**Background**

Garden-fountain builders, aquarium shops and bait dealers need a small pump that lives under water for months. Pumps with a shaft seal drip into the motor once grit or salt has worn the seal. We want a submersible magnetic drive pump: a centrifugal pump whose impeller is turned by magnets through a closed wall. It stands on the basin floor with both ports piped and its inlet flooded. It need not prime itself or run dry.

**Goals**

- At least 7.5 m head at shut-off, and 30 L/min at 5.5 m or more.
- Continuous duty on 115 V, 60 Hz, single phase, drawing no more than 250 W.
- A jammed impeller must not wreck the drive. After the jam is cleared and the pump restarted, it pumps again.
- The owner can open the wet end with a screwdriver and renew the parts that wear.

**Constraints**

- Inlet 1 in NPT female, horizontal. Outlet 1/2 in NPT male, pointing up.
- Fresh water, salt water and mild chemicals, up to 45 °C. Fish live in some of these tanks, so no oil may be able to escape.
- The wet end holds 3 bar, since some users pipe the pump into a pressurised line.
- Protection IP68, for permanent use under 1 m of water.
- Without its cord, the pump fits in 275 mm length, 160 mm width and 190 mm height, and weighs no more than 8.5 kg, so that one hand can lift it out.
- It stands without being fixed down.
- Supply through a 1.8 m earthed cord. The installation provides a ground-fault breaker.
- 4,000 pumps a year. This is a mid-priced product: cost matters, but a pump that returns under guarantee costs more than a better part.

The designer's answer:

**What the water asks of the motor**

1. **About 90 W at the shaft.** 30 L/min at 5.5 m is 0.0005 m³/s × 9,810 N/m³ × 5.5 m = 27 W. A pump this small turns perhaps 30% of shaft power into flow, so it needs about 90 W.

2. **Two poles, about 3,440 rpm.** A four-pole motor needs a 126 mm impeller for 7.5 m. It also needs twice the torque for the same power, so roughly twice the 28 mm core length. That adds about 1.8 kg of iron and breaks the 8.5 kg limit.

3. **A run capacitor, no starting switch.** A shaded-pole motor is simpler, but at 30% efficiency it draws 300 W. A capacitor-run motor at about 50% draws near 200 W. The core has 24 slots and a 62 mm bore. The rotor has 30 cast aluminium bars and a 0.35 mm air gap. Starting torque is low, about 0.13 N m by estimate, which suits a load that grows with speed.

**Getting torque through a wall that holds 3 bar**

4. **Concentric magnet rings, not facing discs.** Discs need a flat wall. A clamped disc 60 mm across and 1.8 mm thick sees 0.75 × 0.3 MPa × 30² / 1.8² = 62 MPa, too much for a plastic under steady load. A cup of 20 mm radius with the same wall sees 0.3 × 20 / 1.8 = 3.3 MPa hoop stress. Rings also avoid the strong axial pull of discs.

5. **Eight poles of ferrite on each ring.** Ferrite does not rust, so the driven magnet can run bare in salt water. It is 38 mm across and the drive magnet's bore is 44.8 mm. Each clears the drafted cup by about 0.6 mm at its tightest. I estimate that the coupling slips at 1.1 N m cold and 0.93 N m at 54 °C, against 0.31 N m at free flow. If the running impeller jams, it slips instead of breaking something.

6. **The drive magnet sits 3.5 mm behind the driven one, centre to centre.** The pull holds the impeller on its rear washer at rest. In use, suction draws it forward on to the front washer. End float is 1 mm.

**Head from the impeller, and a limit on flow**

7. **A 68 mm impeller with five open vanes.** Tip speed is π × 0.068 × 57.3 = 12.24 m/s. With a usual head factor of 0.57, shut-off head is 0.57 × 12.24² / 9.81 = 8.7 m. Open vanes come out of a plain two-part mould and rinse clean.

8. **A 9.5 mm throat in the outlet.** At 55 L/min the water passes it at 12.9 m/s. At that speed the full 13.4 mm bore would pass about 110 L/min and overload the motor. The throat widens to the bore within 12 mm, which wastes some head.

9. **Alumina spindle and thrust washers.** They resist salt and grit. Flutes in the impeller's bore and a groove in each thrust face let water through.

**Keeping two kinds of water out**

10. **The cover's O-ring is squeezed radially.** The outlet takes the place of an eighth screw, and there I expect the cover to lift by up to 0.4 mm under pressure and heat. A face seal squeezed by 0.5 mm would lose most of its grip. The radial ring keeps its squeeze, about 27% when centred, as it slides. A shoulder holds it 1.2 mm behind the housing's lead-in, twice the lift to expect in a proof at 4.5 bar.

11. **Seven #8-32 stainless screws clamp cover and housing to the bracket.** Pressure on the 75 mm bore gives 0.3 MPa × 4,418 mm² = 1,325 N, or 190 N a screw on average and about 245 N for the two beside the outlet. At 0.6 N m each screw pulls about 720 N. A 1 1/2 in screw leaves 38.1 − 5.5 − 25 = 7.6 mm in the bracket's 8 mm lugs. A four-lobed ring, squeezed 20%, keeps basin water out of the magnet room.

12. **The motor is cast into epoxy.** An oil-filled can would cool well, but a leak would foul a fish tank. The resin lies about 6 to 7 mm thick round the shell. It passes some 110 W to the water with a rise of about 25 K, if it conducts 0.6 W/m K. Two grooves in the bracket's tube key the resin, and an O-ring behind them is a second barrier.

**How 4,000 a year are made**

- Cover and housing: injection moulded in 30% glass-filled polypropylene, with draft, pockets in the cover and cored lugs on the housing. The inlet needs an unscrewing core, the outlet slides.
- Impeller: polypropylene moulded on to the driven magnet, then reamed to 6.5 mm.
- Magnets: pressed in a field, sintered, ground. Spindle and washers: pressed, fired, ground.
- Bracket: investment-cast 316 stainless steel, machined at the fits, drilled, tapped and passivated.
- Shields: die-cast A380, machined at the fits. One die makes both shields.
- Magnet carrier: cast iron, turned and broached. It closes the magnets' flux.
- Shell: steel sheet, rolled, welded and bored, leaving a stop for the core.
- Cores: stamped and interlocked. The cage is die-cast in the rotor core.
- Windings: enamelled copper with film liners, wedges and phase insulators, varnished.
- Shaft: C45, turned, milled, ground.
- Encapsulation: filled epoxy, poured in an open mould.
- Bought: 6201 bearings, wave washer, seals, screws, key, capacitor, 130 °C protector, cord, grommet.

**Order of assembly**

1. Line and wind the stator, tie on the protector, press the core into the shell.
2. Press the rotor core and bearings on the shaft.
3. Close the motor with shields, wave washer, sealant, copper washers and through bolts. Fit the earth screw and key.
4. Bolt on the bracket with its O-ring. Serrated washers bite into it to earth it.
5. Bed the capacitor in putty, finish the wiring, test, cast the epoxy.
6. Fit the carrier with its magnet and clamp it against the shaft's shoulder.
7. Fit bracket seal and housing, the rear washer already pressed in. Add spindle, impeller and front washer.
8. Push in the cover with its O-ring. Tighten the screws crosswise with oil-free PTFE paste, since stainless threads can seize in each other, and test wet.

**Check against the brief**

- Head 7.5 m at shut-off: 8.7 m estimated, to be tested.
- 30 L/min at 5.5 m: about 6.2 m estimated, to be tested.
- 250 W and continuous duty: about 200 W estimated at 30 L/min, and some 220 W at free flow if the motor still reaches 50%. Power and winding temperature in 45 °C water are to be tested.
- Jam: the coupling slips at about three times the running torque. Recovery after a restart is to be tested. So is a start with the impeller still jammed: the motor's 0.13 N m cannot make the coupling slip, so it stalls and only the protector saves it. The protector senses winding heat, not slip, so the owner must notice that flow has stopped.
- Screwdriver service: met, once the pipes are off. Cover and housing come off with the same seven screws. The rear washer is renewed with the housing.
- Ports: met, 1 in NPT female and 1/2 in NPT male at right angles.
- 3 bar at 45 °C: to be tested. The cup's root is the critical place. With a back wall 4 mm thick its estimated stress would be just under 20 MPa; the wall is 4.5 mm thick, which makes it about 20 × (4 / 4.5)² = 16 MPa. The vanes still clear this wall by 0.5 mm at rest. Polypropylene also creeps under the screw heads, at about 14 MPa. The program's load case is 3.44 bar, about 15% above the 3 bar asked. That alone does not rule out a burst on a pressurised line: pump casings are customarily proved at 1.5 times working pressure, so the wet end is sized to hold 1.5 × 3 = 4.5 bar at 45 °C for the few minutes of such a proof. The cup's root then bears 1.5 × 16 = 24 MPa, against some 50 MPa that the material stands for so short a time. Whether it stands the steady 16 MPa for months is not shown: its creep strength in water at 45 °C, weld lines included, must be worked out before release. The screws beside the outlet carry most, 1.5 × 245 = 368 N, against the 720 N they are tightened to. How much of that pull outlasts the creep at 45 °C has yet to be calculated; if it is less than 368 N, the screws need metal sleeves through the plastic. A lift of 1.5 × 0.4 = 0.6 mm leaves the cover's O-ring 0.6 mm short of the lead-in. The proof itself is still to be done.
- Salt water and chemicals: salt water not yet met, chemicals to be tested. A painted aluminium bracket would corrode at the first scratch beside its stainless screws, so the bracket is 316 stainless steel like them. The weak spot that remains is warm salt water standing in the gaps at seal and screws, where it can pit 316. Pits under the bracket seal would let water into the magnet room, so the test must last for months, in salt water at 45 °C. Sea water is known to attack 316 in such gaps well below that heat, so this need stays open: bracket and screws must change to a more resistant alloy, such as titanium.
- No oil: to be tested along with the seals. There is no oil filling, only a little grease in shielded bearings behind the bracket seal.
- IP68 at 1 m: to be tested.
- Size: met, 246 mm long, 141 mm wide, 171 mm high, against 275, 160 and 190 mm.
- Mass: about 8.1 kg estimated without the cord, to be weighed. The stainless bracket takes about 0.7 kg of it, and only 0.4 kg is left to spare.
- Standing free: met. A foot 102 mm wide is level with the body's underside. The centre of mass lies some 50 mm behind the front face by estimate, where foot and body give about 40 mm of support to either side.
- Cord: met as specified, 1.8 m with earth, cast in. Only its first few centimetres are drawn.
- Cost at 4,000 a year: not costed. The potted motor cannot be repaired and is replaced whole. The buyer has still to be asked whether that will do, and the parts must be priced.

design.py (build123d, millimetres) builds the pieces and their assembly, and ends with product, the parts list, where each made piece names the folder of its shop programs. Its other words: bodies: what moves as one, the first standing still; joins: how the copies of a body hold; joints: a tree, each at 0 in the pose drawn; after: joints that move first; flexible: thin and springy; couples: gears, screws, belts and cables; cables: drawn only; order: each copy with the way it comes from, and how far; show: about six seconds of the product at work; along: threaded on before the wire is fixed; in_place: wound, tied or threaded where it sits; yearly: how many are made in a year; spec: the ratings, loads, sizes and flows of such a product; harnesses: wires and cables with their ends, holds and runs, cut to length. Part 1 of 2:

FILE: design.py
import math
from functools import cache

from build123d import *

# Each piece is built about the pump's axis (its z, toward the inlet; its y is up).
# A station, named ..._AT, is measured along that axis from the front face of the epoxy.

# Encapsulation
BODY_R = 70.5
BODY_L = 143
BODY_DRAFT = 0.5  # a side over the length; the underside stays level with the foot
HUMP_W, HUMP_TOP, HUMP_R = 66, 100.5, 7
FOOT_W, FOOT_L, FOOT_R = 102, 33, 3
GUSSET, GUSSET_L = 4, 30
MENISCUS, MENISCUS_W = 0.8, 2.1  # the resin climbs the mould's wall round the front face; its crest is blunt
CORD_D, CORD_AT = 7.8, -17
CORD_PAD = (20, 12, 0.3)  # mark of the mould's cord clamp: front and rear width, height
CORD_BEND, JACKET_AT = 27.5, -44  # the jacket ends where its bend does
LEADS_Y, EARTH_LEAD_Y, BRANCH_AT, SPLICES_AT, SPLICE_PITCH = 77, 68.3, -58, -73, 5

# Screw pattern of the wet end: #8-32 UNC
SCREW_CIRCLE, LUG_R, LUG_BLEND = 86, 6, 4
LUGS = list(range(0, 360, 45))
SCREWS = [a for a in LUGS if a != 135]  # the outlet takes the eighth place
SCREW_D, SCREW_PITCH, SCREW_L = 4.166, 0.794, 38.1  # 1 1/2 in: the tips end inside the bracket's lugs
M4, M4_CLEAR, PAN_HEAD = 4, 4.5, (8, 3.1, 1.4)
TERMINAL_T, LOCK_WASHER_T, END_WASHER_T, SEALING_WASHER_T = 0.8, 0.5, 1.6, 1

# Bracket
BRACKET_AT, BRACKET_L = -12, 67  # buried depth
BRACKET_R, BRACKET_DRAFT, BRACKET_LUG_L, SMALL_LUG_R, LUG_ROUND = 40.9, 1, 8, 4.8, 1.2
BRACKET_BORE, REGISTER_L, BRACKET_FLOOR = 73, 4, 4
GLAND_D, GLAND_DEPTH = 79.4, 2.1  # for an AS568-150 four-lobed ring
PILOT_D, PILOT_L, MOUNT_CIRCLE = 36, 3, 54
RING_SPIGOT_D, RING_SEAT_DEPTH = 72.2, 1.5  # for a 72 x 2 O-ring; the cover has the same spigot
RESIN_KEYS, RESIN_KEY_W, RESIN_KEY_D = (3.5, 7.5), 2, 78  # grooves that the resin fills
STOCK = 0.5  # on the machined faces of castings

# Housing
HOUSING_AT = BRACKET_AT + BRACKET_L
HOUSING_R, HOUSING_L = 41, 25
WALL, CHAMBER_D, LUG_CORE = 3.5, 72.5, (8.6, 5)  # with its pad, the back wall is sized for a proof at 4.5 bar
CUP_R, CUP_WALL, CUP_DEPTH, CUP_FLOOR = 20, 1.8, 37, 2.5
BACK_PAD, BACK_BLEND = 1, 1.5  # the chamber's back wall is thicker by this pad on its dry side, and blends into cup and rim
RING_BORE, RING_ROOM, RING_LEAD = 75, 2.7, (0.8, 1.4)  # squeezes the cover's O-ring radially, so it seals as the cover lifts
OUTLET_X, OUTLET_TOP, OUTLET_BORE, OUTLET_BLEND = -29, 80, 13.4, 1
THROAT_D, THROAT_OFFSET, DIFFUSER = 9.5, 1.3, (24, 36)  # the throat widens to the bore between these heights
OUTLET_D, OUTLET_PITCH, OUTLET_THREAD, OUTLET_TAPERED = 21.34, 1.814, 22, 10  # 1/2-14 NPT
OUTLET_NOSE_D, OUTLET_NOSE_L, OUTLET_LEAD = 17.6, 1.2, 2.2  # the nose stays under the thread's root, 17.8
NPT_TAPER = 1 / 32  # a side

# Cover
COVER_AT = HOUSING_AT + HOUSING_L
COVER_R, COVER_T = 43, 5.5
BOSS_R, BOSS_L = 20.5, 23
POCKET_R, RIB_W = 30, 5
INLET_D, INLET_PITCH, INLET_THREAD = 33.23, 2.209, 21.5  # 1-11.5 NPT; a pipe is wrench-tight at 16.8, give or take two turns
COVER_DEPTH, POCKET_DEPTH, SPIDER_DEPTH, COVER_SPIGOT_L = 8, 5, 6, 7.5  # behind the flange
RING_SHOULDER_D, RING_SHOULDER_L = RING_BORE - 0.3, 2.6  # keeps the O-ring behind the housing's lead-in, even if the cover lifts by 0.6

# Spindle, impeller and coupling
SPINDLE_BORE, SPINDLE_D, SPINDLE_FLAT = 6.5, 6.4, 2.4
SOCKET_DEPTH, SOCKET_PLAY, SOCKET_CONE, SPINDLE_FLOAT = 8, 0.1, 2, 0.8
WASHER_D, WASHER_T, END_FLOAT = 12.7, 2.5, 1
COLLAR_BORE, COLLAR_D, COLLAR_L = WASHER_D - 0.1, 16.5, 1.8  # grips the rear washer
FLAT_L = SOCKET_DEPTH + WASHER_T + 0.3
REAR_WASHER_AT = HOUSING_AT - CUP_DEPTH
FRONT_WASHER_AT = COVER_AT - SPIDER_DEPTH - WASHER_T
SPINDLE_AT = REAR_WASHER_AT - SOCKET_DEPTH
SPINDLE_L = COVER_AT - SPIDER_DEPTH + SOCKET_DEPTH - SPINDLE_FLOAT - SPINDLE_AT
IMPELLER_AT = REAR_WASHER_AT + WASHER_T + END_FLOAT / 2
IMPELLER_L = FRONT_WASHER_AT - END_FLOAT / 2 - IMPELLER_AT
IMPELLER_D, HUB_D, VANES, VANE_T, VANE_R, VANE_SWEEP = 68, 13, 5, 4, 28, 35
FLUTE_SPAN, FLUTE_W, FACE_GROOVE = 8.8, 1.8, 0.8  # water's way through the bearing
DRIVEN_D, DRIVEN_L, DRIVEN_STEP, DRIVEN_CONE, CHEEK, DECK_T = 38, 34, 2, 1.5, 2, 2.5
DECK = CHEEK + DRIVEN_L + DECK_T
HOLD_PIN_D, HOLD_PIN_R, HOLD_PIN_ANGLE = 5, 13, 13  # the mould's pins on the magnet's front face
DRIVE_BORE, DRIVE_D, DRIVE_L, DRIVE_GAP, BOND_LINE = 44.8, 59, 32, 1.5, 0.08
DRIVEN_AT = IMPELLER_AT + CHEEK
DRIVE_AT = HOUSING_AT - BACK_PAD - DRIVE_GAP - DRIVE_L
PULL_OUT = 1.1  # N m with oriented ferrite of 0.38 T, and 0.93 at 54 C; the pump takes 0.31 at most
CARRIER_AT, CARRIER_D, CARRIER_HUB_D, CARRIER_HUB_L, CARRIER_FLOOR = -11, 66, 20, 14, 4.5
CARRIER_L = DRIVE_AT + DRIVE_L - CARRIER_AT
CARRIER_RELIEF = DRIVE_D - 2

# Motor frame
MOTOR_D, MOTOR_L, SHELL_BORE = 127, 122, 123
STATOR_SEAT, STOP_BORE, STOP_L = 122.6, 121, 4  # the stop stays as rolled
SHIELD_T, SHIELD_RIM, SHIELD_SPIGOT, SHIELD_HUB_L, SEAT_FLOOR = 3.5, 5, 5, 17, 5
SPIGOT_PLAY, SHAFT_HOLE, TAP_DEPTH = 0.05, 14, 9.5
BOLT_CIRCLE, BOLT_L, BOLT_BOSS_L, EARTH_R = 113, 130, 8, 51
GROMMET_AT, GROMMET_HOLE, GROMMET_BORE, LEADS_D = -32, 12, 8, 4.2
BEARING_BORE, BEARING_D, BEARING_W, WAVE_H = 12, 32, 10, 1.6  # 6201
REAR_AT = BRACKET_AT - MOTOR_L
SHELL_AT, SHELL_L = REAR_AT + SHIELD_RIM, MOTOR_L - 2 * SHIELD_RIM
BEARINGS_AT = [BRACKET_AT - SEAT_FLOOR - BEARING_W, REAR_AT + SEAT_FLOOR + WAVE_H]
CAPACITOR, CAPACITOR_AT, CAPACITOR_Y = (50, 25, 37), -88, 70
BED_X, BED_W, BED_L = 14, 12, 25

# Two-pole stator and cage rotor
CORE_AT, CORE_L, STATOR_BORE, AIR_GAP = -91, 28, 62, 0.35
STATOR_D, ROTOR_D = STATOR_SEAT + 0.1, STATOR_BORE - 2 * AIR_GAP
SLOTS, TOOTH_W, SLOT_IN, SLOT_OUT, SLOT_CORNER, SLOT_MOUTH = 24, 3.8, 32.5, 47.5, 2, 2.2
LINER_T, LINER_CUFF = 0.25, 2.5
WEDGE_T, WEDGE_CENTRE, WEDGE_TIPS = 0.35, 34.6, SLOT_IN + 3.1
MAIN_TURNS_R, AUX_TURNS_R, TURNS_GAP, TURNS_L = (43, 52), (35.75, 42.75), 4, 20
PHASE_L = TURNS_GAP - LINER_CUFF + TURNS_L + 2
# Deep bars of 26 mm2 and rings of 195 mm2 keep the A380 cage to 9 ohm, as the main winding sees it
BARS, BAR_ENDS_R, ROTOR_TOOTH_W, SKEW = 30, (21, 28.1), 2.4, 360 / SLOTS
END_RING_R, END_RING_T, END_RING_L = 13, 7, 19

# Shaft; DIN 6885 key 3 x 3 x 10
SHAFT_AT = BEARINGS_AT[1] - 0.6
SHAFT_L = CARRIER_AT + CARRIER_HUB_L - 0.5 - SHAFT_AT
NOSE_D, ROTOR_BORE, KEY_W, KEY_L, KEY_DEPTH, HUB_KEY_DEPTH = 10, 17, 3, 10, 1.8, 1.4
KEY_AT, NOSE_THREAD, CENTRE_D, LEAD_IN = CARRIER_AT + 6.5, 10.5, 5, 1
SHOULDER_D, SHOULDER_L, RELIEF_W, RELIEF_DEPTH = 20, 4, 1.2, 0.2
SHAFT_STEPS = [  # diameter, and where it ends
    (BEARING_BORE + 0.01, BEARINGS_AT[1] + BEARING_W - SHAFT_AT),
    (ROTOR_BORE - 0.4, CORE_AT - SHOULDER_L - SHAFT_AT),
    (SHOULDER_D, CORE_AT - SHAFT_AT),
    (ROTOR_BORE + 0.04, CORE_AT + CORE_L - SHAFT_AT),
    (ROTOR_BORE - 0.4, BEARINGS_AT[0] - SHAFT_AT),
    (BEARING_BORE + 0.01, CARRIER_AT - SHAFT_AT),
    (NOSE_D - 0.01, SHAFT_L),
]
RELIEFS = [  # the ground diameter, and where the groove at its shoulder begins
    (SHAFT_STEPS[0][0], SHAFT_STEPS[0][1] - RELIEF_W), *((SHAFT_STEPS[k][0], SHAFT_STEPS[k - 1][1]) for k in (3, 5, 6))]

UP = (Align.CENTER, Align.CENTER, Align.MIN)
DOWN = (Align.CENTER, Align.CENTER, Align.MAX)


def at(station):
    return Location((0, -station, BODY_R), (90, 0, 0))


def lean(length, degrees):
    return length * math.tan(math.radians(degrees))


def circle_of(diameter, angles):
    return [Pos(Vector(diameter / 2, 0).rotate(Axis.Z, a)) for a in angles]


SCREW_PLACES = circle_of(SCREW_CIRCLE, SCREWS)
LUG_PLACES = circle_of(SCREW_CIRCLE, LUGS)
BOLT_PLACES = circle_of(BOLT_CIRCLE, range(45, 360, 90))
MOUNT_PLACES = circle_of(MOUNT_CIRCLE, range(0, 360, 90))
EARTH_PLACE = Pos(0, EARTH_R)


def outline(*corners):
    """A face through corners (u, v) or (u, v, radius)."""
    with BuildSketch() as sketch:
        with BuildLine():
            Polyline([c[:2] for c in corners], close=True)
        make_face()
        for u, v, radius in (c for c in corners if len(c) == 3):
            fillet(sketch.vertices().sort_by_distance((u, v))[0], radius)
    return sketch.sketch


def turned(*corners):
    """A solid of revolution through corners (r, z) or (r, z, radius)."""
    with BuildPart() as solid:
        with BuildSketch(Plane.XZ):
            add(outline(*corners))
        revolve(axis=Axis.Z)
    return solid.part


def ring(bore, diameter, length):
    with BuildPart() as solid:
        Cylinder(diameter / 2, length, align=UP)
        Hole(bore / 2)
    return solid.part


def lugged(radius, places, lug=LUG_R, blend=LUG_BLEND):
    """A disc with a blended screw lug at each place."""
    with BuildSketch() as sketch:
        Circle(radius)
        with Locations(*places):
            Circle(lug)
        fillet([v for v in sketch.vertices() if abs(math.hypot(v.X, v.Y) - radius) < 0.01], blend)
    return sketch.sketch


def ribs(body, count, z0, width0, z1, width1):
    """What is left of a round body as drafted radial ribs."""
    with BuildPart() as rib:
        with BuildSketch(Plane.YZ):
            add(outline((-width0 / 2, z0), (width0 / 2, z0), (width1 / 2, z1), (-width1 / 2, z1)))
        extrude(amount=BODY_R)
        add(body, rotation=(0, 0, 180), mode=Mode.INTERSECT)
    return [Rot(Z=360 * k / count) * rib.part for k in range(count)]


def flatted(play):
    """The section of the spindle's ends, with play."""
    with BuildSketch() as sketch:
        Circle((SPINDLE_D + play) / 2)
        with Locations((0, SPINDLE_FLAT + play / 2)):
            Rectangle(SPINDLE_D, SPINDLE_D, align=(Align.CENTER, Align.MIN), mode=Mode.SUBTRACT)
    return sketch.sketch


def make_cover():
    spigot, mouth, floor = RING_SPIGOT_D / 2, INLET_D / 2, -POCKET_DEPTH
    root, throat = BOSS_L - INLET_THREAD, INLET_D / 2 - INLET_THREAD * NPT_TAPER
    socket, blind = (SPINDLE_D + SOCKET_PLAY) / 2, SOCKET_DEPTH - SPIDER_DEPTH
    with BuildPart() as cover:
        extrude(lugged(COVER_R, SCREW_PLACES), COVER_T, taper=1.5)
        fillet(cover.edges().group_by(Axis.Z)[-1], 1.2)
        Hole(spigot - 1)
        add(turned((mouth - 0.5 * NPT_TAPER, BOSS_L - 0.5), (mouth + 0.5, BOSS_L), (BOSS_R, BOSS_L, 2), (BOSS_R + 0.3, floor, 0.8),
                   (POCKET_R - 0.2, floor, 0.8), (POCKET_R, COVER_T), (spigot, COVER_T), (spigot, 0), (spigot - 0.07, 1.5 - COVER_SPIGOT_L),
                   (spigot - 0.7, -COVER_SPIGOT_L), (spigot - 1.6, -COVER_SPIGOT_L), (spigot - 1.75, 1.5, 0.5), (POCKET_R + 2.5, 1.5, 0.5),
                   (POCKET_R + 2.3, -COVER_DEPTH, 2), (throat + 1.5, -COVER_DEPTH, 2), (throat, root)))
        add(Pos(Z=-RING_SHOULDER_L) * ring(RING_SPIGOT_D - 1, RING_SHOULDER_D, RING_SHOULDER_L))
        add(ribs(turned((BOSS_R - 1, floor - 1), (POCKET_R + 1, floor - 1), (POCKET_R + 1, COVER_T), (BOSS_R, COVER_T, 6),
                        (BOSS_R, 13), (BOSS_R - 1, 13)), len(LUGS), floor - 1, RIB_W + 0.2, 13, RIB_W - 0.2))
        # spindle hub on three spokes
        add(ribs(turned((6, floor), (throat + 2, floor), (throat + 2, root), (6, root)), 3, floor, 3, root, 3.3), rotation=(0, 0, 90))
        add(turned((0, blind), (socket, blind), (socket, SOCKET_CONE - SPIDER_DEPTH), (socket + SOCKET_CONE, -SPIDER_DEPTH),
                   (6.9, -SPIDER_DEPTH), (7, root), (6.5, blind + 2.5, 2), (0, blind + 2.5)))  # round socket with an entry cone
        with Locations(*SCREW_PLACES):
            Hole(M4_CLEAR / 2)
    return cover.part


OUTLET = Location((OUTLET_X, 0, HOUSING_L / 2), (-90, 0, 0))


def wet_room():
    """Chamber, cup, the rear washer's collar and the socket that keys the spindle"""
    chamber, seat, floor = CHAMBER_D / 2, HOUSING_L - RING_SHOULDER_L - RING_ROOM, -CUP_DEPTH
    gland, (flare, lead) = RING_BORE / 2, RING_LEAD
    collar, bore, rim = COLLAR_D / 2, COLLAR_BORE / 2, floor + COLLAR_L
    with BuildPart() as room:
        add(turned((0, HOUSING_L), (gland + flare, HOUSING_L), (gland + 0.03, HOUSING_L - lead), (gland, seat), (chamber, seat),
                   (chamber - lean(seat - WALL, 0.6), WALL, BACK_BLEND), (CUP_R, WALL, 1), (CUP_R - lean(CUP_DEPTH + WALL, 0.6), floor, 1.5),
                   (collar + 0.2, floor, 0.5), (collar, rim), (bore + 0.2, rim), (bore, rim - 0.3), (bore, floor), (0, floor)))
        extrude(Pos(Z=floor - SOCKET_DEPTH) * flatted(SOCKET_PLAY), SOCKET_DEPTH)
    return room.part


def outlet_bore():
    pipe, throat, (start, end) = OUTLET_BORE / 2, THROAT_D / 2, DIFFUSER
    with BuildPart() as bore:
        add(turned((0, 0), (pipe - 0.5, 0), (pipe + 0.2, OUTLET_TOP - 0.4), (pipe + 0.6, OUTLET_TOP), (0, OUTLET_TOP)))
        with Locations((-THROAT_OFFSET, 0)):
            add(turned((0, 0), (throat - 0.25, 0), (throat, start), (pipe + THROAT_OFFSET, end), (OUTLET_BORE, OUTLET_TOP), (0, OUTLET_TOP)),
                mode=Mode.INTERSECT)  # throat and diffuser
    return OUTLET * bore.part


def make_housing():
    spigot, cup, back = BRACKET_BORE / 2 - 0.1, CUP_R + CUP_WALL, -CUP_DEPTH - CUP_FLOOR
    pipe, nose, boss = OUTLET_D / 2, OUTLET_NOSE_D / 2, -CUP_DEPTH - SOCKET_DEPTH - CUP_WALL
    crest = pipe - (OUTLET_TAPERED - OUTLET_LEAD) * NPT_TAPER
    parting = Plane.XY.offset(HOUSING_L / 2)
    with BuildPart() as pins:  # oval screw holes core out the lugs
        with BuildSketch():
            SlotOverall(*LUG_CORE, rotation=90)
        extrude(amount=HOUSING_L / 2, taper=0.6)
        mirror(about=parting)
    with BuildPart() as housing:
        Cylinder(HOUSING_R - 0.2, HOUSING_L, align=UP)
        add(OUTLET * turned((0, 0), (pipe, 0), (pipe, OUTLET_TOP - OUTLET_TAPERED), (crest, OUTLET_TOP - OUTLET_LEAD),
                            (nose, OUTLET_TOP - OUTLET_NOSE_L), (nose, OUTLET_TOP), (0, OUTLET_TOP)))
        fillet(housing.edges().filter_by(GeomType.BSPLINE), OUTLET_BLEND)
        front = extrude(parting * lugged(HOUSING_R, SCREW_PLACES), HOUSING_L / 2, taper=0.6, mode=Mode.PRIVATE)
        add(front)
        mirror(front, about=parting)
        add(turned((0, 0), (spigot - 1, 0), (spigot - 1, -BACK_PAD), (cup, -BACK_PAD, BACK_BLEND), (cup - lean(-back, 0.6), back, 3),
                   (6, back, 1), (5.8, boss, 1.5), (0, boss)))  # cup
        add(turned((spigot - 2.3, 0), (spigot, 0), (spigot - 0.05, -3.8), (spigot - 0.5, -4.8), (spigot - 2.1, -4.8)))
        add([wet_room(), outlet_bore()], mode=Mode.SUBTRACT)
        with Locations(*(Rot(Z=a) * Pos(X=SCREW_CIRCLE / 2) for a in SCREWS)):
            add(pins.part, mode=Mode.SUBTRACT)
    return housing.part


def make_driven_magnet(stock=0):
    """Eight poles on the outside; three grooves key it to the hub, which shrinks on to its step and into its cone"""
    bore, outer, step = HUB_D / 2, DRIVEN_D / 2, DRIVEN_L - DRIVEN_STEP
    with BuildPart() as magnet:
        add(turned((bore, DRIVEN_CONE), (bore + DRIVEN_CONE + stock, -stock), (outer + stock, -stock), (outer + stock, step),
                   (outer - DRIVEN_STEP, step, 0.5), (outer - DRIVEN_STEP, DRIVEN_L + stock), (bore, DRIVEN_L + stock)))
        with PolarLocations(bore - 0.2, 3):
            Hole(1.5)
    return magnet.part


def impeller_moulding():
    """Open vanes, swept back for clockwise running; two flutes and a groove in each thrust face flush the bearing"""
    tip, skirt, bore, middle = IMPELLER_D / 2, DECK - DECK_T - DRIVEN_STEP, SPINDLE_BORE / 2, IMPELLER_L / 2
    with BuildSketch(Plane.XY.offset(DECK)) as vane:
        with BuildLine(mode=Mode.PRIVATE):
            spine = RadiusArc(Vector(HUB_D / 2 - 1, 0).rotate(Axis.Z, -VANE_SWEEP), (tip - VANE_T / 2, 0), -VANE_R)
        SlotArc(spine, VANE_T)
    with BuildPart() as cores:
        with BuildSketch():
            SlotOverall(FLUTE_SPAN, FLUTE_W, rotation=90)
        extrude(amount=middle, taper=0.6)
        add(turned((0, 0), (bore + 0.3, 0), (bore - 0.2, 2.5), (bore - 0.45, middle), (0, middle)))
        Box(FLUTE_W + 0.2, DRIVEN_D / 2 + 2, FACE_GROOVE, align=UP)
        mirror(about=Plane.XY.offset(middle))
    with BuildPart() as impeller:
        add(turned((0, 0), (9.9, 0), (10, CHEEK), (10, skirt), (DRIVEN_D / 2, skirt), (DRIVEN_D / 2 + 0.05, DECK),
                   (HUB_D / 2 + 0.2, DECK), (HUB_D / 2, IMPELLER_L), (0, IMPELLER_L)))
        with Locations(Pos(Z=DECK - DECK_T)), PolarLocations(HOLD_PIN_R, VANES, HOLD_PIN_ANGLE):
            Cylinder(HOLD_PIN_D / 2, DECK_T, align=UP, mode=Mode.SUBTRACT)
        blade = extrude(vane.sketch, IMPELLER_L - DECK - 0.3, dir=(0, 0, 1), taper=1, mode=Mode.PRIVATE)
        with PolarLocations(0, VANES):
            add(blade)
        add([Pos(Z=CHEEK) * make_driven_magnet(), cores.part], mode=Mode.SUBTRACT)
    return impeller.part


def make_impeller():
    with BuildPart() as impeller:
        add(impeller_moulding())
        Hole(SPINDLE_BORE / 2)
    return impeller.part


def make_spindle(stock=0):
    """The housing holds it by the rear flat, and each flat keeps a thrust washer from turning"""
    with BuildPart() as spindle:
        Cylinder(SPINDLE_D / 2 + stock, SPINDLE_L, align=UP)
        chamfer(spindle.edges().filter_by(GeomType.CIRCLE), 0.4 + stock)
        with Locations(*((0, SPINDLE_FLAT + SPINDLE_D / 2, end) for end in (0, SPINDLE_L))):
            Box(SPINDLE_D, SPINDLE_D, 2 * FLAT_L, mode=Mode.SUBTRACT)
    return spindle.part


def make_thrust_washer(stock=0):
    with BuildPart() as washer:
        with BuildSketch(Plane.XY.offset(-stock)):
            Circle(WASHER_D / 2 + stock)
            add(flatted(0.2), mode=Mode.SUBTRACT)
        extrude(amount=WASHER_T + 2 * stock)
    return washer.part


def make_drive_magnet(stock=0):
    """Eight poles on the bore"""
    with BuildPart() as magnet:
        add(ring(DRIVE_BORE - 2 * stock, DRIVE_D - 2 * BOND_LINE + 2 * stock, DRIVE_L))
        chamfer(magnet.edges().filter_by(GeomType.CIRCLE), 0.6 + stock)
    return magnet.part


def make_magnet_carrier():
    back, seat = CARRIER_HUB_L - CARRIER_FLOOR, CARRIER_L - DRIVE_L
    with BuildPart() as carrier:
        add(turned((0, 0), (CARRIER_HUB_D / 2, 0), (CARRIER_HUB_D / 2, back, 1), (CARRIER_D / 2, back), (CARRIER_D / 2, CARRIER_L),
                   (DRIVE_D / 2 + 0.5, CARRIER_L), (DRIVE_D / 2, CARRIER_L - 0.5), (DRIVE_D / 2, seat), (CARRIER_RELIEF / 2, seat),
                   (CARRIER_RELIEF / 2, CARRIER_HUB_L, 1), (0, CARRIER_HUB_L)))
        Hole(NOSE_D / 2)
        Box(NOSE_D / 2 + HUB_KEY_DEPTH, KEY_W, CARRIER_HUB_L, align=(Align.MIN, Align.CENTER, Align.MIN), mode=Mode.SUBTRACT)
    return carrier.part


def bracket_casting():
    top, inside, hole = BRACKET_L + STOCK, BRACKET_BORE / 2 - 0.3, PILOT_D / 2 - STOCK
    with BuildPart() as casting:
        add(turned((0, -STOCK), (BRACKET_R - lean(top, BRACKET_DRAFT), -STOCK), (BRACKET_R, top), (0, top)))
        for flange in (lugged(BRACKET_R - 0.3, LUG_PLACES[::2]), lugged(BRACKET_R - 0.5, LUG_PLACES[1::2], SMALL_LUG_R, 2)):
            lugs = extrude(flange, BRACKET_LUG_L + STOCK, taper=2, mode=Mode.PRIVATE).solid()
            add(Location((0, 0, top), (180, 0, 0)) * lugs.fillet(LUG_ROUND, lugs.edges().group_by(Axis.Z)[-1]))
        add(turned((0, -STOCK), (hole - 0.2, -STOCK), (hole + 0.2, BRACKET_FLOOR),
                   (inside - lean(top, 1.2), BRACKET_FLOOR, 2), (inside, top), (0, top)), mode=Mode.SUBTRACT)
    return casting.part


def resin_keys():
    return [Pos(Z=z) * ring(RESIN_KEY_D, MOTOR_D, RESIN_KEY_W) for z in RESIN_KEYS]


def make_bracket():
    gland = BRACKET_L - GLAND_DEPTH
    with BuildPart() as bracket:
        add(bracket_casting())
        Cylinder(BODY_R, BRACKET_L, align=UP, mode=Mode.INTERSECT)
        add(turned((0, BRACKET_L), (GLAND_D / 2, BRACKET_L), (GLAND_D / 2, gland), (BRACKET_BORE / 2, gland),
                   (BRACKET_BORE / 2, gland - REGISTER_L), (0, gland - REGISTER_L)), mode=Mode.SUBTRACT)
        add([ring(RING_SPIGOT_D, MOTOR_D, RING_SEAT_DEPTH), *resin_keys()], mode=Mode.SUBTRACT)
        Hole(PILOT_D / 2)
        with Locations(*MOUNT_PLACES):
            Hole(M4_CLEAR / 2)
        with Locations(Pos(Z=BRACKET_L)), Locations(*LUG_PLACES):
            Hole(SCREW_D / 2, BRACKET_LUG_L + 1)
    return bracket.part


@cache
def shield_casting():
    """One die serves both ends of the motor; z points inward from the outer face"""
    rim, spigot, top = MOTOR_D / 2 + STOCK, SHELL_BORE / 2 + STOCK, SHIELD_RIM + SHIELD_SPIGOT
    seat, pilot, hub = BEARING_D / 2 - STOCK, PILOT_D / 2 + STOCK, BEARING_D / 2 + 3.5
    with BuildPart() as casting:
        add(turned((0, 0), (13.5, 0, 1), (14, -PILOT_L), (pilot - 0.1, -PILOT_L), (pilot + 0.1, -STOCK, 0.8), (rim - 0.1, -STOCK),
                   (rim + 0.15, SHIELD_RIM + STOCK), (spigot + 0.1, SHIELD_RIM + STOCK, 0.8), (spigot - 0.1, top), (spigot - 3, top),
                   (spigot - 3.5, SHIELD_T, 1), (hub + 0.6, SHIELD_T, 1), (hub, SHIELD_HUB_L), (seat + 0.25, SHIELD_HUB_L),
                   (seat - 0.35, SEAT_FLOOR + STOCK, 0.8), (12.5, SEAT_FLOOR + STOCK), (12, 3, 1), (0, 3)))
        add(ribs(turned((hub - 1, 2), (spigot - 2, 2), (spigot - 2, top - 1), (hub - 1, top - 1)), 4, 2, 3.6, top - 1, 2.8))
        with Locations(*MOUNT_PLACES, EARTH_PLACE):
            add(turned((0, 2), (4.6, 2), (4, 15, 1), (0, 15)))
        with Locations(*BOLT_PLACES):
            add(turned((0, 2), (4.6, 2), (4.3, BOLT_BOSS_L), (0, BOLT_BOSS_L)))  # they carry the bolts' pull into the rim
    return casting.part


def shield_turned():
    spigot, pilot, top = (SHELL_BORE - SPIGOT_PLAY) / 2, (PILOT_D - SPIGOT_PLAY) / 2, SHIELD_RIM + SHIELD_SPIGOT
    with BuildPart() as shield:
        add(shield_casting())
        add(turned((0, -PILOT_L), (pilot - 0.5, -PILOT_L), (pilot, 0.5 - PILOT_L), (pilot, 0), (MOTOR_D / 2, 0), (MOTOR_D / 2, SHIELD_RIM),
                   (spigot, SHIELD_RIM), (spigot, top - 0.5), (spigot - 1, top + 0.5), (spigot - 1, 20), (0, 20)), mode=Mode.INTERSECT)
        add(turned((0, SEAT_FLOOR), (BEARING_D / 2, SEAT_FLOOR), (BEARING_D / 2, SHIELD_HUB_L - 0.5),
                   (BEARING_D / 2 + 0.5, SHIELD_HUB_L), (0, SHIELD_HUB_L)), mode=Mode.SUBTRACT)
        with Locations(*BOLT_PLACES):
            Hole(M4_CLEAR / 2)
    return shield.part


def make_front_shield():
    with BuildPart() as shield:
        add(shield_turned())
        Hole(SHAFT_HOLE / 2)
        with Locations(*MOUNT_PLACES):
            Cylinder(M4 / 2, TAP_DEPTH, align=UP, mode=Mode.SUBTRACT)
    return shield.part


def make_rear_shield():
    with BuildPart() as shield:
        add(shield_turned())
        with Locations(EARTH_PLACE):
            Cylinder(M4 / 2, TAP_DEPTH, align=UP, mode=Mode.SUBTRACT)
    return shield.part


def shell_bores():
    """(diameter, depth) from the front and from the rear: the stator drops in as far as its seat, and is pressed on to a stop"""
    stop, mouth = SHELL_AT + SHELL_L - CORE_AT, [(SHELL_BORE + 0.8, 0), (SHELL_BORE, LEAD_IN)]
    behind = SHELL_L - stop - STOP_L
    return ([*mouth, (SHELL_BORE, stop - CORE_L - LEAD_IN), (STATOR_SEAT, stop - CORE_L), (STATOR_SEAT, stop), (STOP_BORE, stop)],
            [*mouth, (SHELL_BORE, behind - LEAD_IN), (STOP_BORE, behind)])


def make_shell():
    front, rear = shell_bores()
    with BuildPart() as shell:
        add(turned((MOTOR_D / 2, 0), (MOTOR_D / 2, SHELL_L), *((d / 2, SHELL_L - z) for d, z in front), *((d / 2, z) for d, z in reversed(rear))))
        with Locations(Location((0, 0, GROMMET_AT - SHELL_AT), (-90, 0, 0))):
            Cylinder(GROMMET_HOLE / 2, MOTOR_D, align=UP, mode=Mode.SUBTRACT)
    return shell.part


def make_lead_seal():
    """Stiff epoxy round the leads in the grommet keeps the casting resin out of the motor"""
    return ring(LEADS_D, GROMMET_BORE, 5)


def make_capacitor_bed():
    """Epoxy putty that sticks the capacitor on the shell for the pour"""
    with BuildPart() as bed:
        with BuildSketch():
            with Locations((BED_X, 0)):
                Rectangle(BED_W, CAPACITOR_Y, align=(Align.CENTER, Align.MIN))
            Circle(MOTOR_D / 2, mode=Mode.SUBTRACT)
        extrude(amount=BED_L / 2, both=True)
    return bed.part


def slot_half_width(r, inset):
    half = math.pi / SLOTS
    return r * math.tan(half) - (TOOTH_W / 2 + inset) / math.cos(half)


def slot(inset=0, start=SLOT_IN):
    """A stator slot between parallel teeth, on the x axis."""
    end = SLOT_OUT - inset
    near, far, corner = slot_half_width(start, inset), slot_half_width(end, inset), SLOT_CORNER - inset
    return outline((start, -near), (end, -far, corner), (end, far, corner), (start, near))


def make_stator_core(stock=0):
    with BuildPart() as core:
        with BuildSketch():
            Circle(STATOR_D / 2 + stock)
            Circle(STATOR_BORE / 2 - stock, mode=Mode.SUBTRACT)
            shape = slot()
            with PolarLocations(0, SLOTS):
                add(shape, mode=Mode.SUBTRACT)
            with PolarLocations(STATOR_BORE / 2, SLOTS):
                Rectangle(4, SLOT_MOUTH, mode=Mode.SUBTRACT)
            with Locations(*BOLT_PLACES):
                Circle(M4_CLEAR / 2, mode=Mode.SUBTRACT)
        extrude(amount=CORE_L)
    return core.part


def make_slot_liner():
    with BuildPart() as liner:
        with BuildSketch():
            add(slot())
            add(slot(LINER_T, SLOT_IN - 1), mode=Mode.SUBTRACT)
        extrude(amount=CORE_L + 2 * LINER_CUFF)
    return liner.part


def pear(count, centres, tooth):
    """One of count round-ended rooms between parallel teeth, on the x axis."""
    half = 180 / count
    (foot, small), (head, large) = (((r, 0), r * math.sin(math.radians(half)) - tooth / 2) for r in centres)
    with BuildSketch() as section:
        with BuildLine():
            outer = CenterArc(head, large, -90 - half, 180 + 2 * half)
            inner = CenterArc(foot, small, 90 + half, 180 - 2 * half)
            Line(outer @ 1, inner @ 0)
            Line(inner @ 1, outer @ 0)
        make_face()
    return section.face()


def wedge_room(inset):
    with BuildSketch() as section:
        add(pear(SLOTS, (WEDGE_CENTRE, SLOT_OUT), TOOTH_W + 2 * (LINER_T + inset)))
        Rectangle(2 * WEDGE_TIPS, SLOT_OUT, mode=Mode.INTERSECT)
    return section.sketch


def make_slot_wedge():
    """A half-round cap whose legs lap inside the liner's: 3 mm of creepage to the tooth tips"""
    with BuildPart() as wedge:
        extrude(wedge_room(0) - wedge_room(WEDGE_T), CORE_L + 2 * LINER_CUFF)
    return wedge.part


def make_phase_insulator():
    """Parts the two windings' end turns, from the liners' cuffs outward"""
    return ring(2 * AUX_TURNS_R[1], 2 * MAIN_TURNS_R[0], PHASE_L)


def winding(first_slot, radii):
    """Two opposite belts of six slots fan out beyond the cuffs; the end turns that join them are drawn as rings"""
    (inner, outer), reach, cuff, pitch = radii, CORE_L / 2 + TURNS_GAP, CORE_L / 2 + LINER_CUFF, 360 / SLOTS
    wires = slot(LINER_T, WEDGE_TIPS) + wedge_room(WEDGE_T)
    fan = Plane.XZ * outline((inner, cuff), (outer, cuff), (outer, reach + 1), (inner, reach + 1))
    with BuildPart() as coils:
        add(turned((inner, reach), (outer, reach), (outer, reach + TURNS_L, 2), (inner, reach + TURNS_L, 2)))
        for start in (first_slot * pitch, first_slot * pitch + 180):
            revolve(Rot(Z=start - pitch / 2) * fan, Axis.Z, 90)
            extrude([(Rot(Z=start + k * pitch) * wires).face() for k in range(SLOTS // 4)], cuff, dir=(0, 0, 1))
        mirror(about=Plane.XY)
    return coils.part


def make_main_winding():
    return winding(0, MAIN_TURNS_R)


def make_auxiliary_winding():
    return winding(SLOTS // 4, AUX_TURNS_R)


@cache
def rotor_bar():
    """Skewed by one stator slot; it reaches 1 into each end ring"""
    section, length = pear(BARS, BAR_ENDS_R, ROTOR_TOOTH_W), CORE_L + 2
    return Pos(Z=-1) * Solid.extrude_linear_with_rotation(section, (0, 0, 0), (0, 0, length), SKEW * length / CORE_L)


def make_rotor_core(stock=0):
    bar = rotor_bar()
    with BuildPart() as core:
        add(ring(ROTOR_BORE - 2 * stock, ROTOR_D + 2 * stock, CORE_L))
        with PolarLocations(0, BARS):
            add(bar, mode=Mode.SUBTRACT)
    return core.part


def make_rotor_cage():
    outer, face, bar = ROTOR_D / 2 - 0.5, CORE_L / 2, rotor_bar()
    with BuildPart() as cage:
        add(turned((END_RING_R, face), (outer, face), (outer - 0.4, face + END_RING_L, 1), (outer - END_RING_T + 0.6, face + END_RING_L, 1),
                   (outer - END_RING_T, face + END_RING_T, 1), (END_RING_R + 0.4, face + END_RING_T, 1)))
        mirror(about=Plane.XY)
        with Locations(Pos(Z=-face)), PolarLocations(0, BARS):
            add(bar)
    return cage.part


def make_shaft():
    with BuildPart() as shaft:
        start = 0
        for diameter, end in SHAFT_STEPS:
            with Locations((0, 0, start)):
                Cylinder(diameter / 2, end - start, align=UP)
            start = end
        ends = shaft.edges().filter_by(GeomType.CIRCLE).sort_by(Axis.Z)
        chamfer([ends[0], ends[-1]], 0.5)
        (seat, end), (body, _) = SHAFT_STEPS[3:5]
        add(turned((body / 2, end), (seat / 2, end), (seat / 2, end - LEAD_IN)), mode=Mode.SUBTRACT)  # lead-in for the rotor
        add([Pos(Z=z) * ring(d - 2 * RELIEF_DEPTH, SHOULDER_D + 1, RELIEF_W) for d, z in RELIEFS], mode=Mode.SUBTRACT)
        with BuildSketch(Plane.YZ.offset(NOSE_D / 2 - KEY_DEPTH)):
            with Locations((0, KEY_AT - SHAFT_AT)):
                SlotOverall(KEY_L, KEY_W, rotation=90)
        extrude(amount=KEY_W, mode=Mode.SUBTRACT)
        with Locations((0, 0, SHAFT_L)):
            CounterSinkHole(M4 / 2, CENTRE_D / 2, NOSE_THREAD, 60)
    return shaft.part


# Bought parts

def cross_recess(top):
    with BuildPart() as recess:
        for plane in (Plane.XZ, Plane.YZ):
            extrude(plane * outline((-2.3, top), (-0.7, top - 2.4), (0.7, top - 2.4), (2.3, top)), 0.5, both=True)
    return recess.part


def hex_socket(top):
    return extrude(Pos(Z=top) * RegularPolygon(1.25, 6, major_radius=False), -1.6, mode=Mode.PRIVATE)


def domed_screw(diameter, length, head_d, head_h, edge, recess=cross_recess):
    drive = recess(head_h)
    with BuildPart() as screw:
        with BuildSketch(Plane.XZ):
            with BuildLine():
                Polyline((head_d / 2, edge), (head_d / 2, 0), (diameter / 2, 0), (diameter / 2, -length), (0, -length), (0, head_h))
                TangentArc((0, head_h), (head_d / 2, edge), tangent=(1, 0))
            make_face()
        revolve(axis=Axis.Z)
        add(drive, mode=Mode.SUBTRACT)
    return screw.part


def make_cover_screw():
    return domed_screw(SCREW_D, SCREW_L, 9.3, 2.5, 0.6)


def make_earth_screw():
    return domed_screw(M4, 8, *PAN_HEAD)


def make_carrier_screw():
    return domed_screw(M4, 10, 7.6, 2.2, 0.4, hex_socket)


def make_through_bolt():
    return domed_screw(M4, BOLT_L, *PAN_HEAD)


def make_bracket_screw():
    return domed_screw(M4, 12, *PAN_HEAD)


def make_nut():
    with BuildPart() as nut:
        with BuildSketch():
            RegularPolygon(3.5, 6, major_radius=False)
        extrude(amount=3.2)
        Hole(M4 / 2)
    return nut.part


def make_carrier_washer():
    return ring(4.3, 12, END_WASHER_T)


def make_sealing_washer(bore=4.2):
    return ring(bore, 7.9, SEALING_WASHER_T)


def make_earth_lock_washer():
    return ring(4.3, 8, LOCK_WASHER_T)


def make_key():
    with BuildPart() as key:
        with BuildSketch():
            SlotOverall(KEY_L, KEY_W)
        extrude(amount=KEY_W)
        chamfer(key.faces().filter_by(Axis.Z).edges(), 0.2)
    return key.part


def make_bearing_inner_ring():
    return ring(BEARING_BORE, 18.4, BEARING_W)


def make_bearing_outer_ring():
    return ring(18.8, BEARING_D, BEARING_W)  # with its balls and shields


def make_wave_washer():
    """As fitted, with its crests 0.2 into the outer ring."""
    rise, turns = (WAVE_H - 0.2) / 2, [math.radians(a) for a in range(0, 360, 10)]
    rims = [Edge.make_spline([(r * math.cos(a), r * math.sin(a), rise + rise * math.cos(3 * a)) for a in turns], periodic=True) for r in (13.2, 15.8)]
    with BuildPart() as washer:
        extrude(Face.make_surface_from_curves(*rims), amount=0.4, dir=(0, 0, 1))
    return washer.part


def make_o_ring():
    with BuildPart() as seal:
        Torus(37, 1)
    return seal.part


def make_bracket_seal():
    """Four-lobed ring 72.69 x 2.62."""
    middle, half, lobe = 37.7, 1.31, 0.55
    with BuildPart() as seal:
        with BuildSketch(Plane.XZ), Locations((middle, 0)):
            Rectangle(2, 2)
            with GridLocations(2 * (half - lobe), 2 * (half - lobe), 2, 2):
                Circle(lobe)
        revolve(axis=Axis.Z)
    return seal.part


def make_grommet():
    bore, neck = GROMMET_BORE / 2, GROMMET_HOLE / 2
    return turned((bore, 2, 0.4), (8, 2, 0.8), (8, 0, 0.8), (neck, 0), (neck, -2), (8, -2, 0.8), (8, -4, 0.8), (bore, -4, 0.4))


def make_capacitor():
    with BuildPart() as case:
        Box(*CAPACITOR, align=(Align.CENTER, Align.MIN, Align.MAX))
        fillet(case.edges().filter_by(Axis.Z), 1.5)
    return case.part


def make_protector():
    with BuildPart() as case:
        Box(8, 20, 4, align=UP)
        fillet(case.edges().filter_by(Axis.Y), 1)
    return case.part


# What the epoxy is cast round, placed from its front face
GROMMET_PLACE = Location((0, MOTOR_D / 2, GROMMET_AT), (-90, 0, 0))
CAPACITOR_PLACE = Pos(0, CAPACITOR_Y, CAPACITOR_AT)
BED_PLACES = [Pos(Z=CAPACITOR_AT - CAPACITOR[2] / 2) * Rot(Y=side) for side in (0, 180)]
SEALING_WASHER_PLACES = [p * Pos(Z=station) for station in (REAR_AT - SEALING_WASHER_T, BRACKET_AT) for p in BOLT_PLACES]
THROUGH_BOLT_PLACES = [p * Location((0, 0, REAR_AT - SEALING_WASHER_T), (180, 0, 0)) for p in BOLT_PLACES]
NUT_PLACES = [p * Pos(Z=BRACKET_AT + SEALING_WASHER_T) for p in BOLT_PLACES]


def body_section(draft):
    with BuildSketch() as section:
        with Locations((0, -draft)):
            Circle(BODY_R - draft)
        RectangleRounded(HUMP_W - 2 * draft, HUMP_TOP - draft, HUMP_R, align=(Align.CENTER, Align.MIN))
    return section.sketch


def lead_room(diameter, bend, *corners):
    """The room of a bundle through (height, station) corners; the resin really closes round each wire"""
    with BuildPart() as room:
        with BuildLine(Plane.YZ) as path:
            FilletPolyline(*corners, radius=bend)
        with BuildSketch(Plane(origin=path.line @ 0, z_dir=path.line % 0)):
            Circle(diameter / 2)
        sweep()
    return room.part


def potted_motor():
    """The room that the closed and wired motor takes in the mould"""
    tube, top = BRACKET_R - lean(BRACKET_L, BRACKET_DRAFT), MOTOR_D / 2
    bolt, nut, washer, bed = make_through_bolt(), make_nut(), make_sealing_washer(bore=M4 - 1), make_capacitor_bed()
    drop, under = JACKET_AT + CORD_BEND, top + 6.5
    with BuildPart() as room:
        add(turned((0, REAR_AT), (13.5, REAR_AT, 1), (14, REAR_AT - PILOT_L), (PILOT_D / 2, REAR_AT - PILOT_L), (PILOT_D / 2, REAR_AT),
                   (top, REAR_AT), (top, BRACKET_AT), (tube, BRACKET_AT), (BRACKET_R, HOUSING_AT), (0, HOUSING_AT)))
        add([Pos(Z=BRACKET_AT) * key for key in resin_keys()], mode=Mode.SUBTRACT)
        for piece, places in ((washer, SEALING_WASHER_PLACES), (bolt, THROUGH_BOLT_PLACES), (nut, NUT_PLACES), (bed, BED_PLACES)):
            add([p * piece for p in places])
        add([GROMMET_PLACE * turned((0, 2), (8, 2, 0.8), (8, -2), (0, -2)), CAPACITOR_PLACE * make_capacitor()])
        add(lead_room(CORD_D + 0.2, CORD_BEND, (LEADS_Y + CORD_BEND + 1, drop), (LEADS_Y, drop), (LEADS_Y, SPLICES_AT)))
        add(lead_room(6, 6, (top, GROMMET_AT), (under, GROMMET_AT), (under, GROMMET_AT - 11), (LEADS_Y, BRANCH_AT + 3), (LEADS_Y, SPLICES_AT)))
        with BuildSketch(Plane.XY.offset(BRANCH_AT + 4)), Locations((0, LEADS_Y)):
            SlotOverall(3 * SPLICE_PITCH + 2, 9)  # three insulated crimp splices, side by side
        extrude(amount=CAPACITOR_AT - BRANCH_AT - 4)
        add(lead_room(4.6, 6, (LEADS_Y, BRANCH_AT), (EARTH_LEAD_Y, SPLICES_AT - 4), (EARTH_LEAD_Y, REAR_AT - 1.5), (EARTH_R, REAR_AT - 1.5)))
        with BuildSketch(Plane.XY.offset(REAR_AT)), Locations((0, EARTH_R + 4)):
            SlotOverall(16.8, 8.8, rotation=90)  # earth screw and its terminal
        extrude(amount=-4.8)
    return room.part


def make_encapsulation():
    shoulder, tube = math.sqrt(BODY_R**2 - (HUMP_W / 2) ** 2), BRACKET_R - lean(HOUSING_AT, BRACKET_DRAFT)
    front, rear, proud = CORD_PAD
    with BuildPart() as block:
        loft([body_section(0), Pos(Z=-BODY_L) * body_section(BODY_DRAFT)], ruled=True)
        fillet(block.edges().group_by(Axis.Z)[0], 2)
        with BuildSketch(), Locations((0, -BODY_R)):
            RectangleRounded(FOOT_W, BODY_R / 2, FOOT_R, align=(Align.CENTER, Align.MIN))
        extrude(amount=-FOOT_L)
        with BuildSketch(), Locations((0, shoulder)):
            Trapezoid(HUMP_W + 2 * GUSSET, 2 * GUSSET, 60)
        extrude(amount=-GUSSET_L)
        level = block.faces().sort_by(Axis.Z)[-1]
        extrude(level, MENISCUS)
        dish = extrude(Face(level.outer_wire().offset_2d(MENISCUS - MENISCUS_W, Kind.INTERSECTION)), 2 * MENISCUS, dir=(0, 0, 1), mode=Mode.PRIVATE)
        add(dish.solid().chamfer(MENISCUS, None, dish.edges().group_by(Axis.Z)[0]), mode=Mode.SUBTRACT)
        with BuildSketch(Plane.XZ.offset(-HUMP_TOP - proud)):
            add(outline((-front / 2, 0), (-rear / 2, CORD_AT), (rear / 2, CORD_AT), (front / 2, 0)))
        extrude(amount=2)
        add(turned((0, 0), (tube + 1.8, 0), (tube + 0.3, 1), (0, 1)))  # the resin creeps up the bracket
        add(potted_motor(), mode=Mode.SUBTRACT)
    return block.part

CORE_MIDDLE = CORE_AT + CORE_L / 2
TURNS_AT = CORE_AT + CORE_L + TURNS_GAP + TURNS_L
SLOT_PLACES = [at(CORE_AT - LINER_CUFF) * Rot(Z=360 * k / SLOTS) for k in range(SLOTS)]
PHASE_PLACES = [at(CORE_AT + CORE_L + LINER_CUFF), at(CORE_AT - LINER_CUFF - PHASE_L)]
PROTECTOR_PLACE = at(TURNS_AT) * Rot(Z=140) * Pos(X=sum(MAIN_TURNS_R) / 2)
# one on the earth terminal; four lock the bracket's screws and bite into it to earth it
LOCK_WASHER_PLACES = [at(REAR_AT - TERMINAL_T - LOCK_WASHER_T) * EARTH_PLACE, *(at(BRACKET_AT + BRACKET_FLOOR) * p for p in MOUNT_PLACES)]

if __name__ == "__main__":
    screw, liner, bolt, nut, cap = make_cover_screw(), make_slot_liner(), make_through_bolt(), make_nut(), make_bracket_screw()
    inner_ring, outer_ring = make_bearing_inner_ring(), make_bearing_outer_ring()
    wedge, lock_washer, thrust_washer = make_slot_wedge(), make_earth_lock_washer(), make_thrust_washer()
    insulator, sealing_washer, bed, o_ring = make_phase_insulator(), make_sealing_washer(), make_capacitor_bed(), make_o_ring()
    assembly = Compound(children=[
        at(0) * make_encapsulation(),  # Encapsulation-1
        at(SHELL_AT) * make_shell(),  # Shell-1
        at(CORE_AT) * make_stator_core(),  # Stator core-1
        *[place * liner for place in SLOT_PLACES],  # Slot liner
        *[place * wedge for place in SLOT_PLACES],  # Slot wedge
        at(CORE_MIDDLE) * make_main_winding(),  # Main winding-1
        at(CORE_MIDDLE) * make_auxiliary_winding(),  # Auxiliary winding-1
        *[place * insulator for place in PHASE_PLACES],  # Phase insulator
        PROTECTOR_PLACE * make_protector(),  # Protector-1
        at(0) * GROMMET_PLACE * make_grommet(),  # Grommet-1
        at(0) * GROMMET_PLACE * Pos(Z=-3.5) * make_lead_seal(),  # Lead seal-1
        at(0) * CAPACITOR_PLACE * make_capacitor(),  # Capacitor-1
        *[at(0) * place * bed for place in BED_PLACES],  # Capacitor bed
        at(BRACKET_AT) * Rot(Y=180) * make_front_shield(),  # Front shield-1
        at(REAR_AT) * make_rear_shield(),  # Rear shield-1
        *[at(0) * place * sealing_washer for place in SEALING_WASHER_PLACES],  # Sealing washer
        *[at(0) * place * bolt for place in THROUGH_BOLT_PLACES],  # Through bolt
        *[at(0) * place * nut for place in NUT_PLACES],  # Nut
        *[place * lock_washer for place in LOCK_WASHER_PLACES],  # Earth lock washer
        at(REAR_AT - TERMINAL_T - LOCK_WASHER_T) * EARTH_PLACE * Rot(X=180) * make_earth_screw(),  # Earth screw-1
        at(REAR_AT + SEAT_FLOOR) * make_wave_washer(),  # Wave washer-1
        *[at(station) * inner_ring for station in BEARINGS_AT],  # Bearing inner ring
        *[at(station) * outer_ring for station in BEARINGS_AT],  # Bearing outer ring
        at(SHAFT_AT) * make_shaft(),  # Shaft-1
        at(CORE_AT) * make_rotor_core(),  # Rotor core-1
        at(CORE_MIDDLE) * make_rotor_cage(),  # Rotor cage-1
        at(BRACKET_AT) * make_bracket(),  # Bracket-1
        at(BRACKET_AT + RING_SEAT_DEPTH / 2) * o_ring,  # Shield O-ring-1
        *[at(BRACKET_AT + BRACKET_FLOOR + LOCK_WASHER_T) * place * cap for place in MOUNT_PLACES],  # Bracket screw
        at(KEY_AT) * Pos(X=NOSE_D / 2 - KEY_DEPTH) * Rot(Y=90) * make_key(),  # Key-1
        at(CARRIER_AT) * make_magnet_carrier(),  # Magnet carrier-1
        at(DRIVE_AT) * make_drive_magnet(),  # Drive magnet-1
        at(CARRIER_AT + CARRIER_HUB_L) * make_carrier_washer(),  # Carrier washer-1
        at(CARRIER_AT + CARRIER_HUB_L + END_WASHER_T) * make_carrier_screw(),  # Carrier screw-1
        at(HOUSING_AT - GLAND_DEPTH / 2) * make_bracket_seal(),  # Bracket seal-1
        at(HOUSING_AT) * make_housing(),  # Housing-1
        *[at(station) * thrust_washer for station in (REAR_WASHER_AT, FRONT_WASHER_AT)],  # Thrust washer
        at(SPINDLE_AT) * make_spindle(),  # Spindle-1
        at(IMPELLER_AT) * make_impeller(),  # Impeller-1
        at(DRIVEN_AT) * make_driven_magnet(),  # Driven magnet-1
        at(COVER_AT - RING_SHOULDER_L - RING_ROOM / 2) * o_ring,  # Cover O-ring-1
        at(COVER_AT) * make_cover(),  # Cover-1
        *[at(COVER_AT + COVER_T) * place * screw for place in SCREW_PLACES],  # Cover screw
    ])


def made(name, material, finish, **more):
    return {name: {"folder": name.lower().replace(" ", "_"), "material": material, "finish": finish, **more}}


def copies(name, count):
    return [f"{name}-{k + 1}" for k in range(count)]


def put(way, travel, *names):
    return {"put": list(names), "from": way, "travel": travel}


def spot(height, station, x=0):
    return (at(station) * Pos(x, height)).position


def winding_lead(copy, radii, angle):
    return {"on": copy, "by": "solder", "at": (at(TURNS_AT) * Rot(Z=angle) * Pos(X=sum(radii) / 2)).position, "out": FRONT}


def protector_lead(side):
    return {"at": (PROTECTOR_PLACE * Pos(0, 10 * side, 2)).position, "out": PROTECTOR_PLACE.y_axis.direction * side}


FRONT, REAR, ABOVE, BELOW = [0, -1, 0], [0, 1, 0], [0, 0, 1], [0, 0, -1]
NATURAL = "#c3c9a8 plastic"
# both ports have moulded taper threads, which are drawn plain
INLET = {"male": False, "d": INLET_D, "pitch": INLET_PITCH, "from": [0, 0, BOSS_L], "to": [0, 0, BOSS_L - INLET_THREAD]}
DISCHARGE = {"male": True, "d": OUTLET_D, "pitch": OUTLET_PITCH,
             "from": [OUTLET_X, OUTLET_TOP - OUTLET_NOSE_L, HOUSING_L / 2], "to": [OUTLET_X, OUTLET_TOP - OUTLET_THREAD, HOUSING_L / 2]}

product = {
    "name": "Submersible magnetic drive pump",
    "yearly": 4000,
    "pieces": {
        **made("Encapsulation", "cast epoxy", "#0a5c9e plastic"),
        **made("Cover", "PP-GF30", NATURAL, threads=[INLET]),
        **made("Housing", "PP-GF30", NATURAL, threads=[DISCHARGE]),
        **made("Impeller", "PP", NATURAL),
        **made("Driven magnet", "ceramic ferrite magnet", "dark grey ceramic"),
        **made("Drive magnet", "ceramic ferrite magnet", "dark grey ceramic"),
        **made("Spindle", "ceramic Al2O3", "white ceramic"),
        **made("Thrust washer", "ceramic Al2O3", "white ceramic"),
        **made("Magnet carrier", "cast iron", "blackened steel"),
        **made("Bracket", "stainless steel 316", "stainless steel"),
        **made("Front shield", "aluminium A380", "aluminium"),
        **made("Rear shield", "aluminium A380", "aluminium"),
        **made("Shell", "mild steel S235", "steel"),
        **made("Stator core", "electrical steel M400-50A", "steel"),
        **made("Slot liner", "polyester film", "white plastic"),
        **made("Slot wedge", "polyester film", "white plastic"),
        **made("Phase insulator", "polyester film", "white plastic"),
        **made("Capacitor bed", "cast epoxy", "grey plastic"),
        **made("Lead seal", "cast epoxy", "grey plastic"),
        **made("Main winding", "copper winding", "copper"),
        **made("Auxiliary winding", "copper winding", "copper"),
        **made("Rotor core", "electrical steel M400-50A", "steel"),
        **made("Rotor cage", "aluminium A380", "aluminium"),
        **made("Shaft", "steel C45", "steel"),
        "Cover screw": {"bought": "truss head screw #8-32 x 1 1/2, cross recess, stainless", "material": "stainless steel 316", "finish": "stainless steel",
                        "threads": [{"male": True, "d": SCREW_D, "pitch": SCREW_PITCH, "from": [0, 0, 0], "to": [0, 0, -SCREW_L]}]},
        "Cover O-ring": {"bought": "ORING 72x2", "material": "rubber NBR"},
        "Shield O-ring": {"bought": "ORING 72x2", "material": "rubber NBR"},
        "Sealing washer": {"bought": "flat sealing ring DIN 7603 4 x 8 x 1, copper, for M4", "material": "copper", "finish": "copper"},
        "Bracket seal": {"bought": "four-lobed seal ring AS568-150, 72.69 x 2.62, NBR", "material": "rubber NBR", "finish": "black rubber"},
        "Through bolt": {"bought": f"motor through bolt M4 x {BOLT_L}, pan head, cross recess", "material": "steel", "finish": "zinc steel",
                         "threads": [{"male": True, "d": M4, "pitch": 0.7, "from": [0, 0, 20 - BOLT_L], "to": [0, 0, -BOLT_L]}]},
        "Nut": {"bought": "ISO4032 M4"},
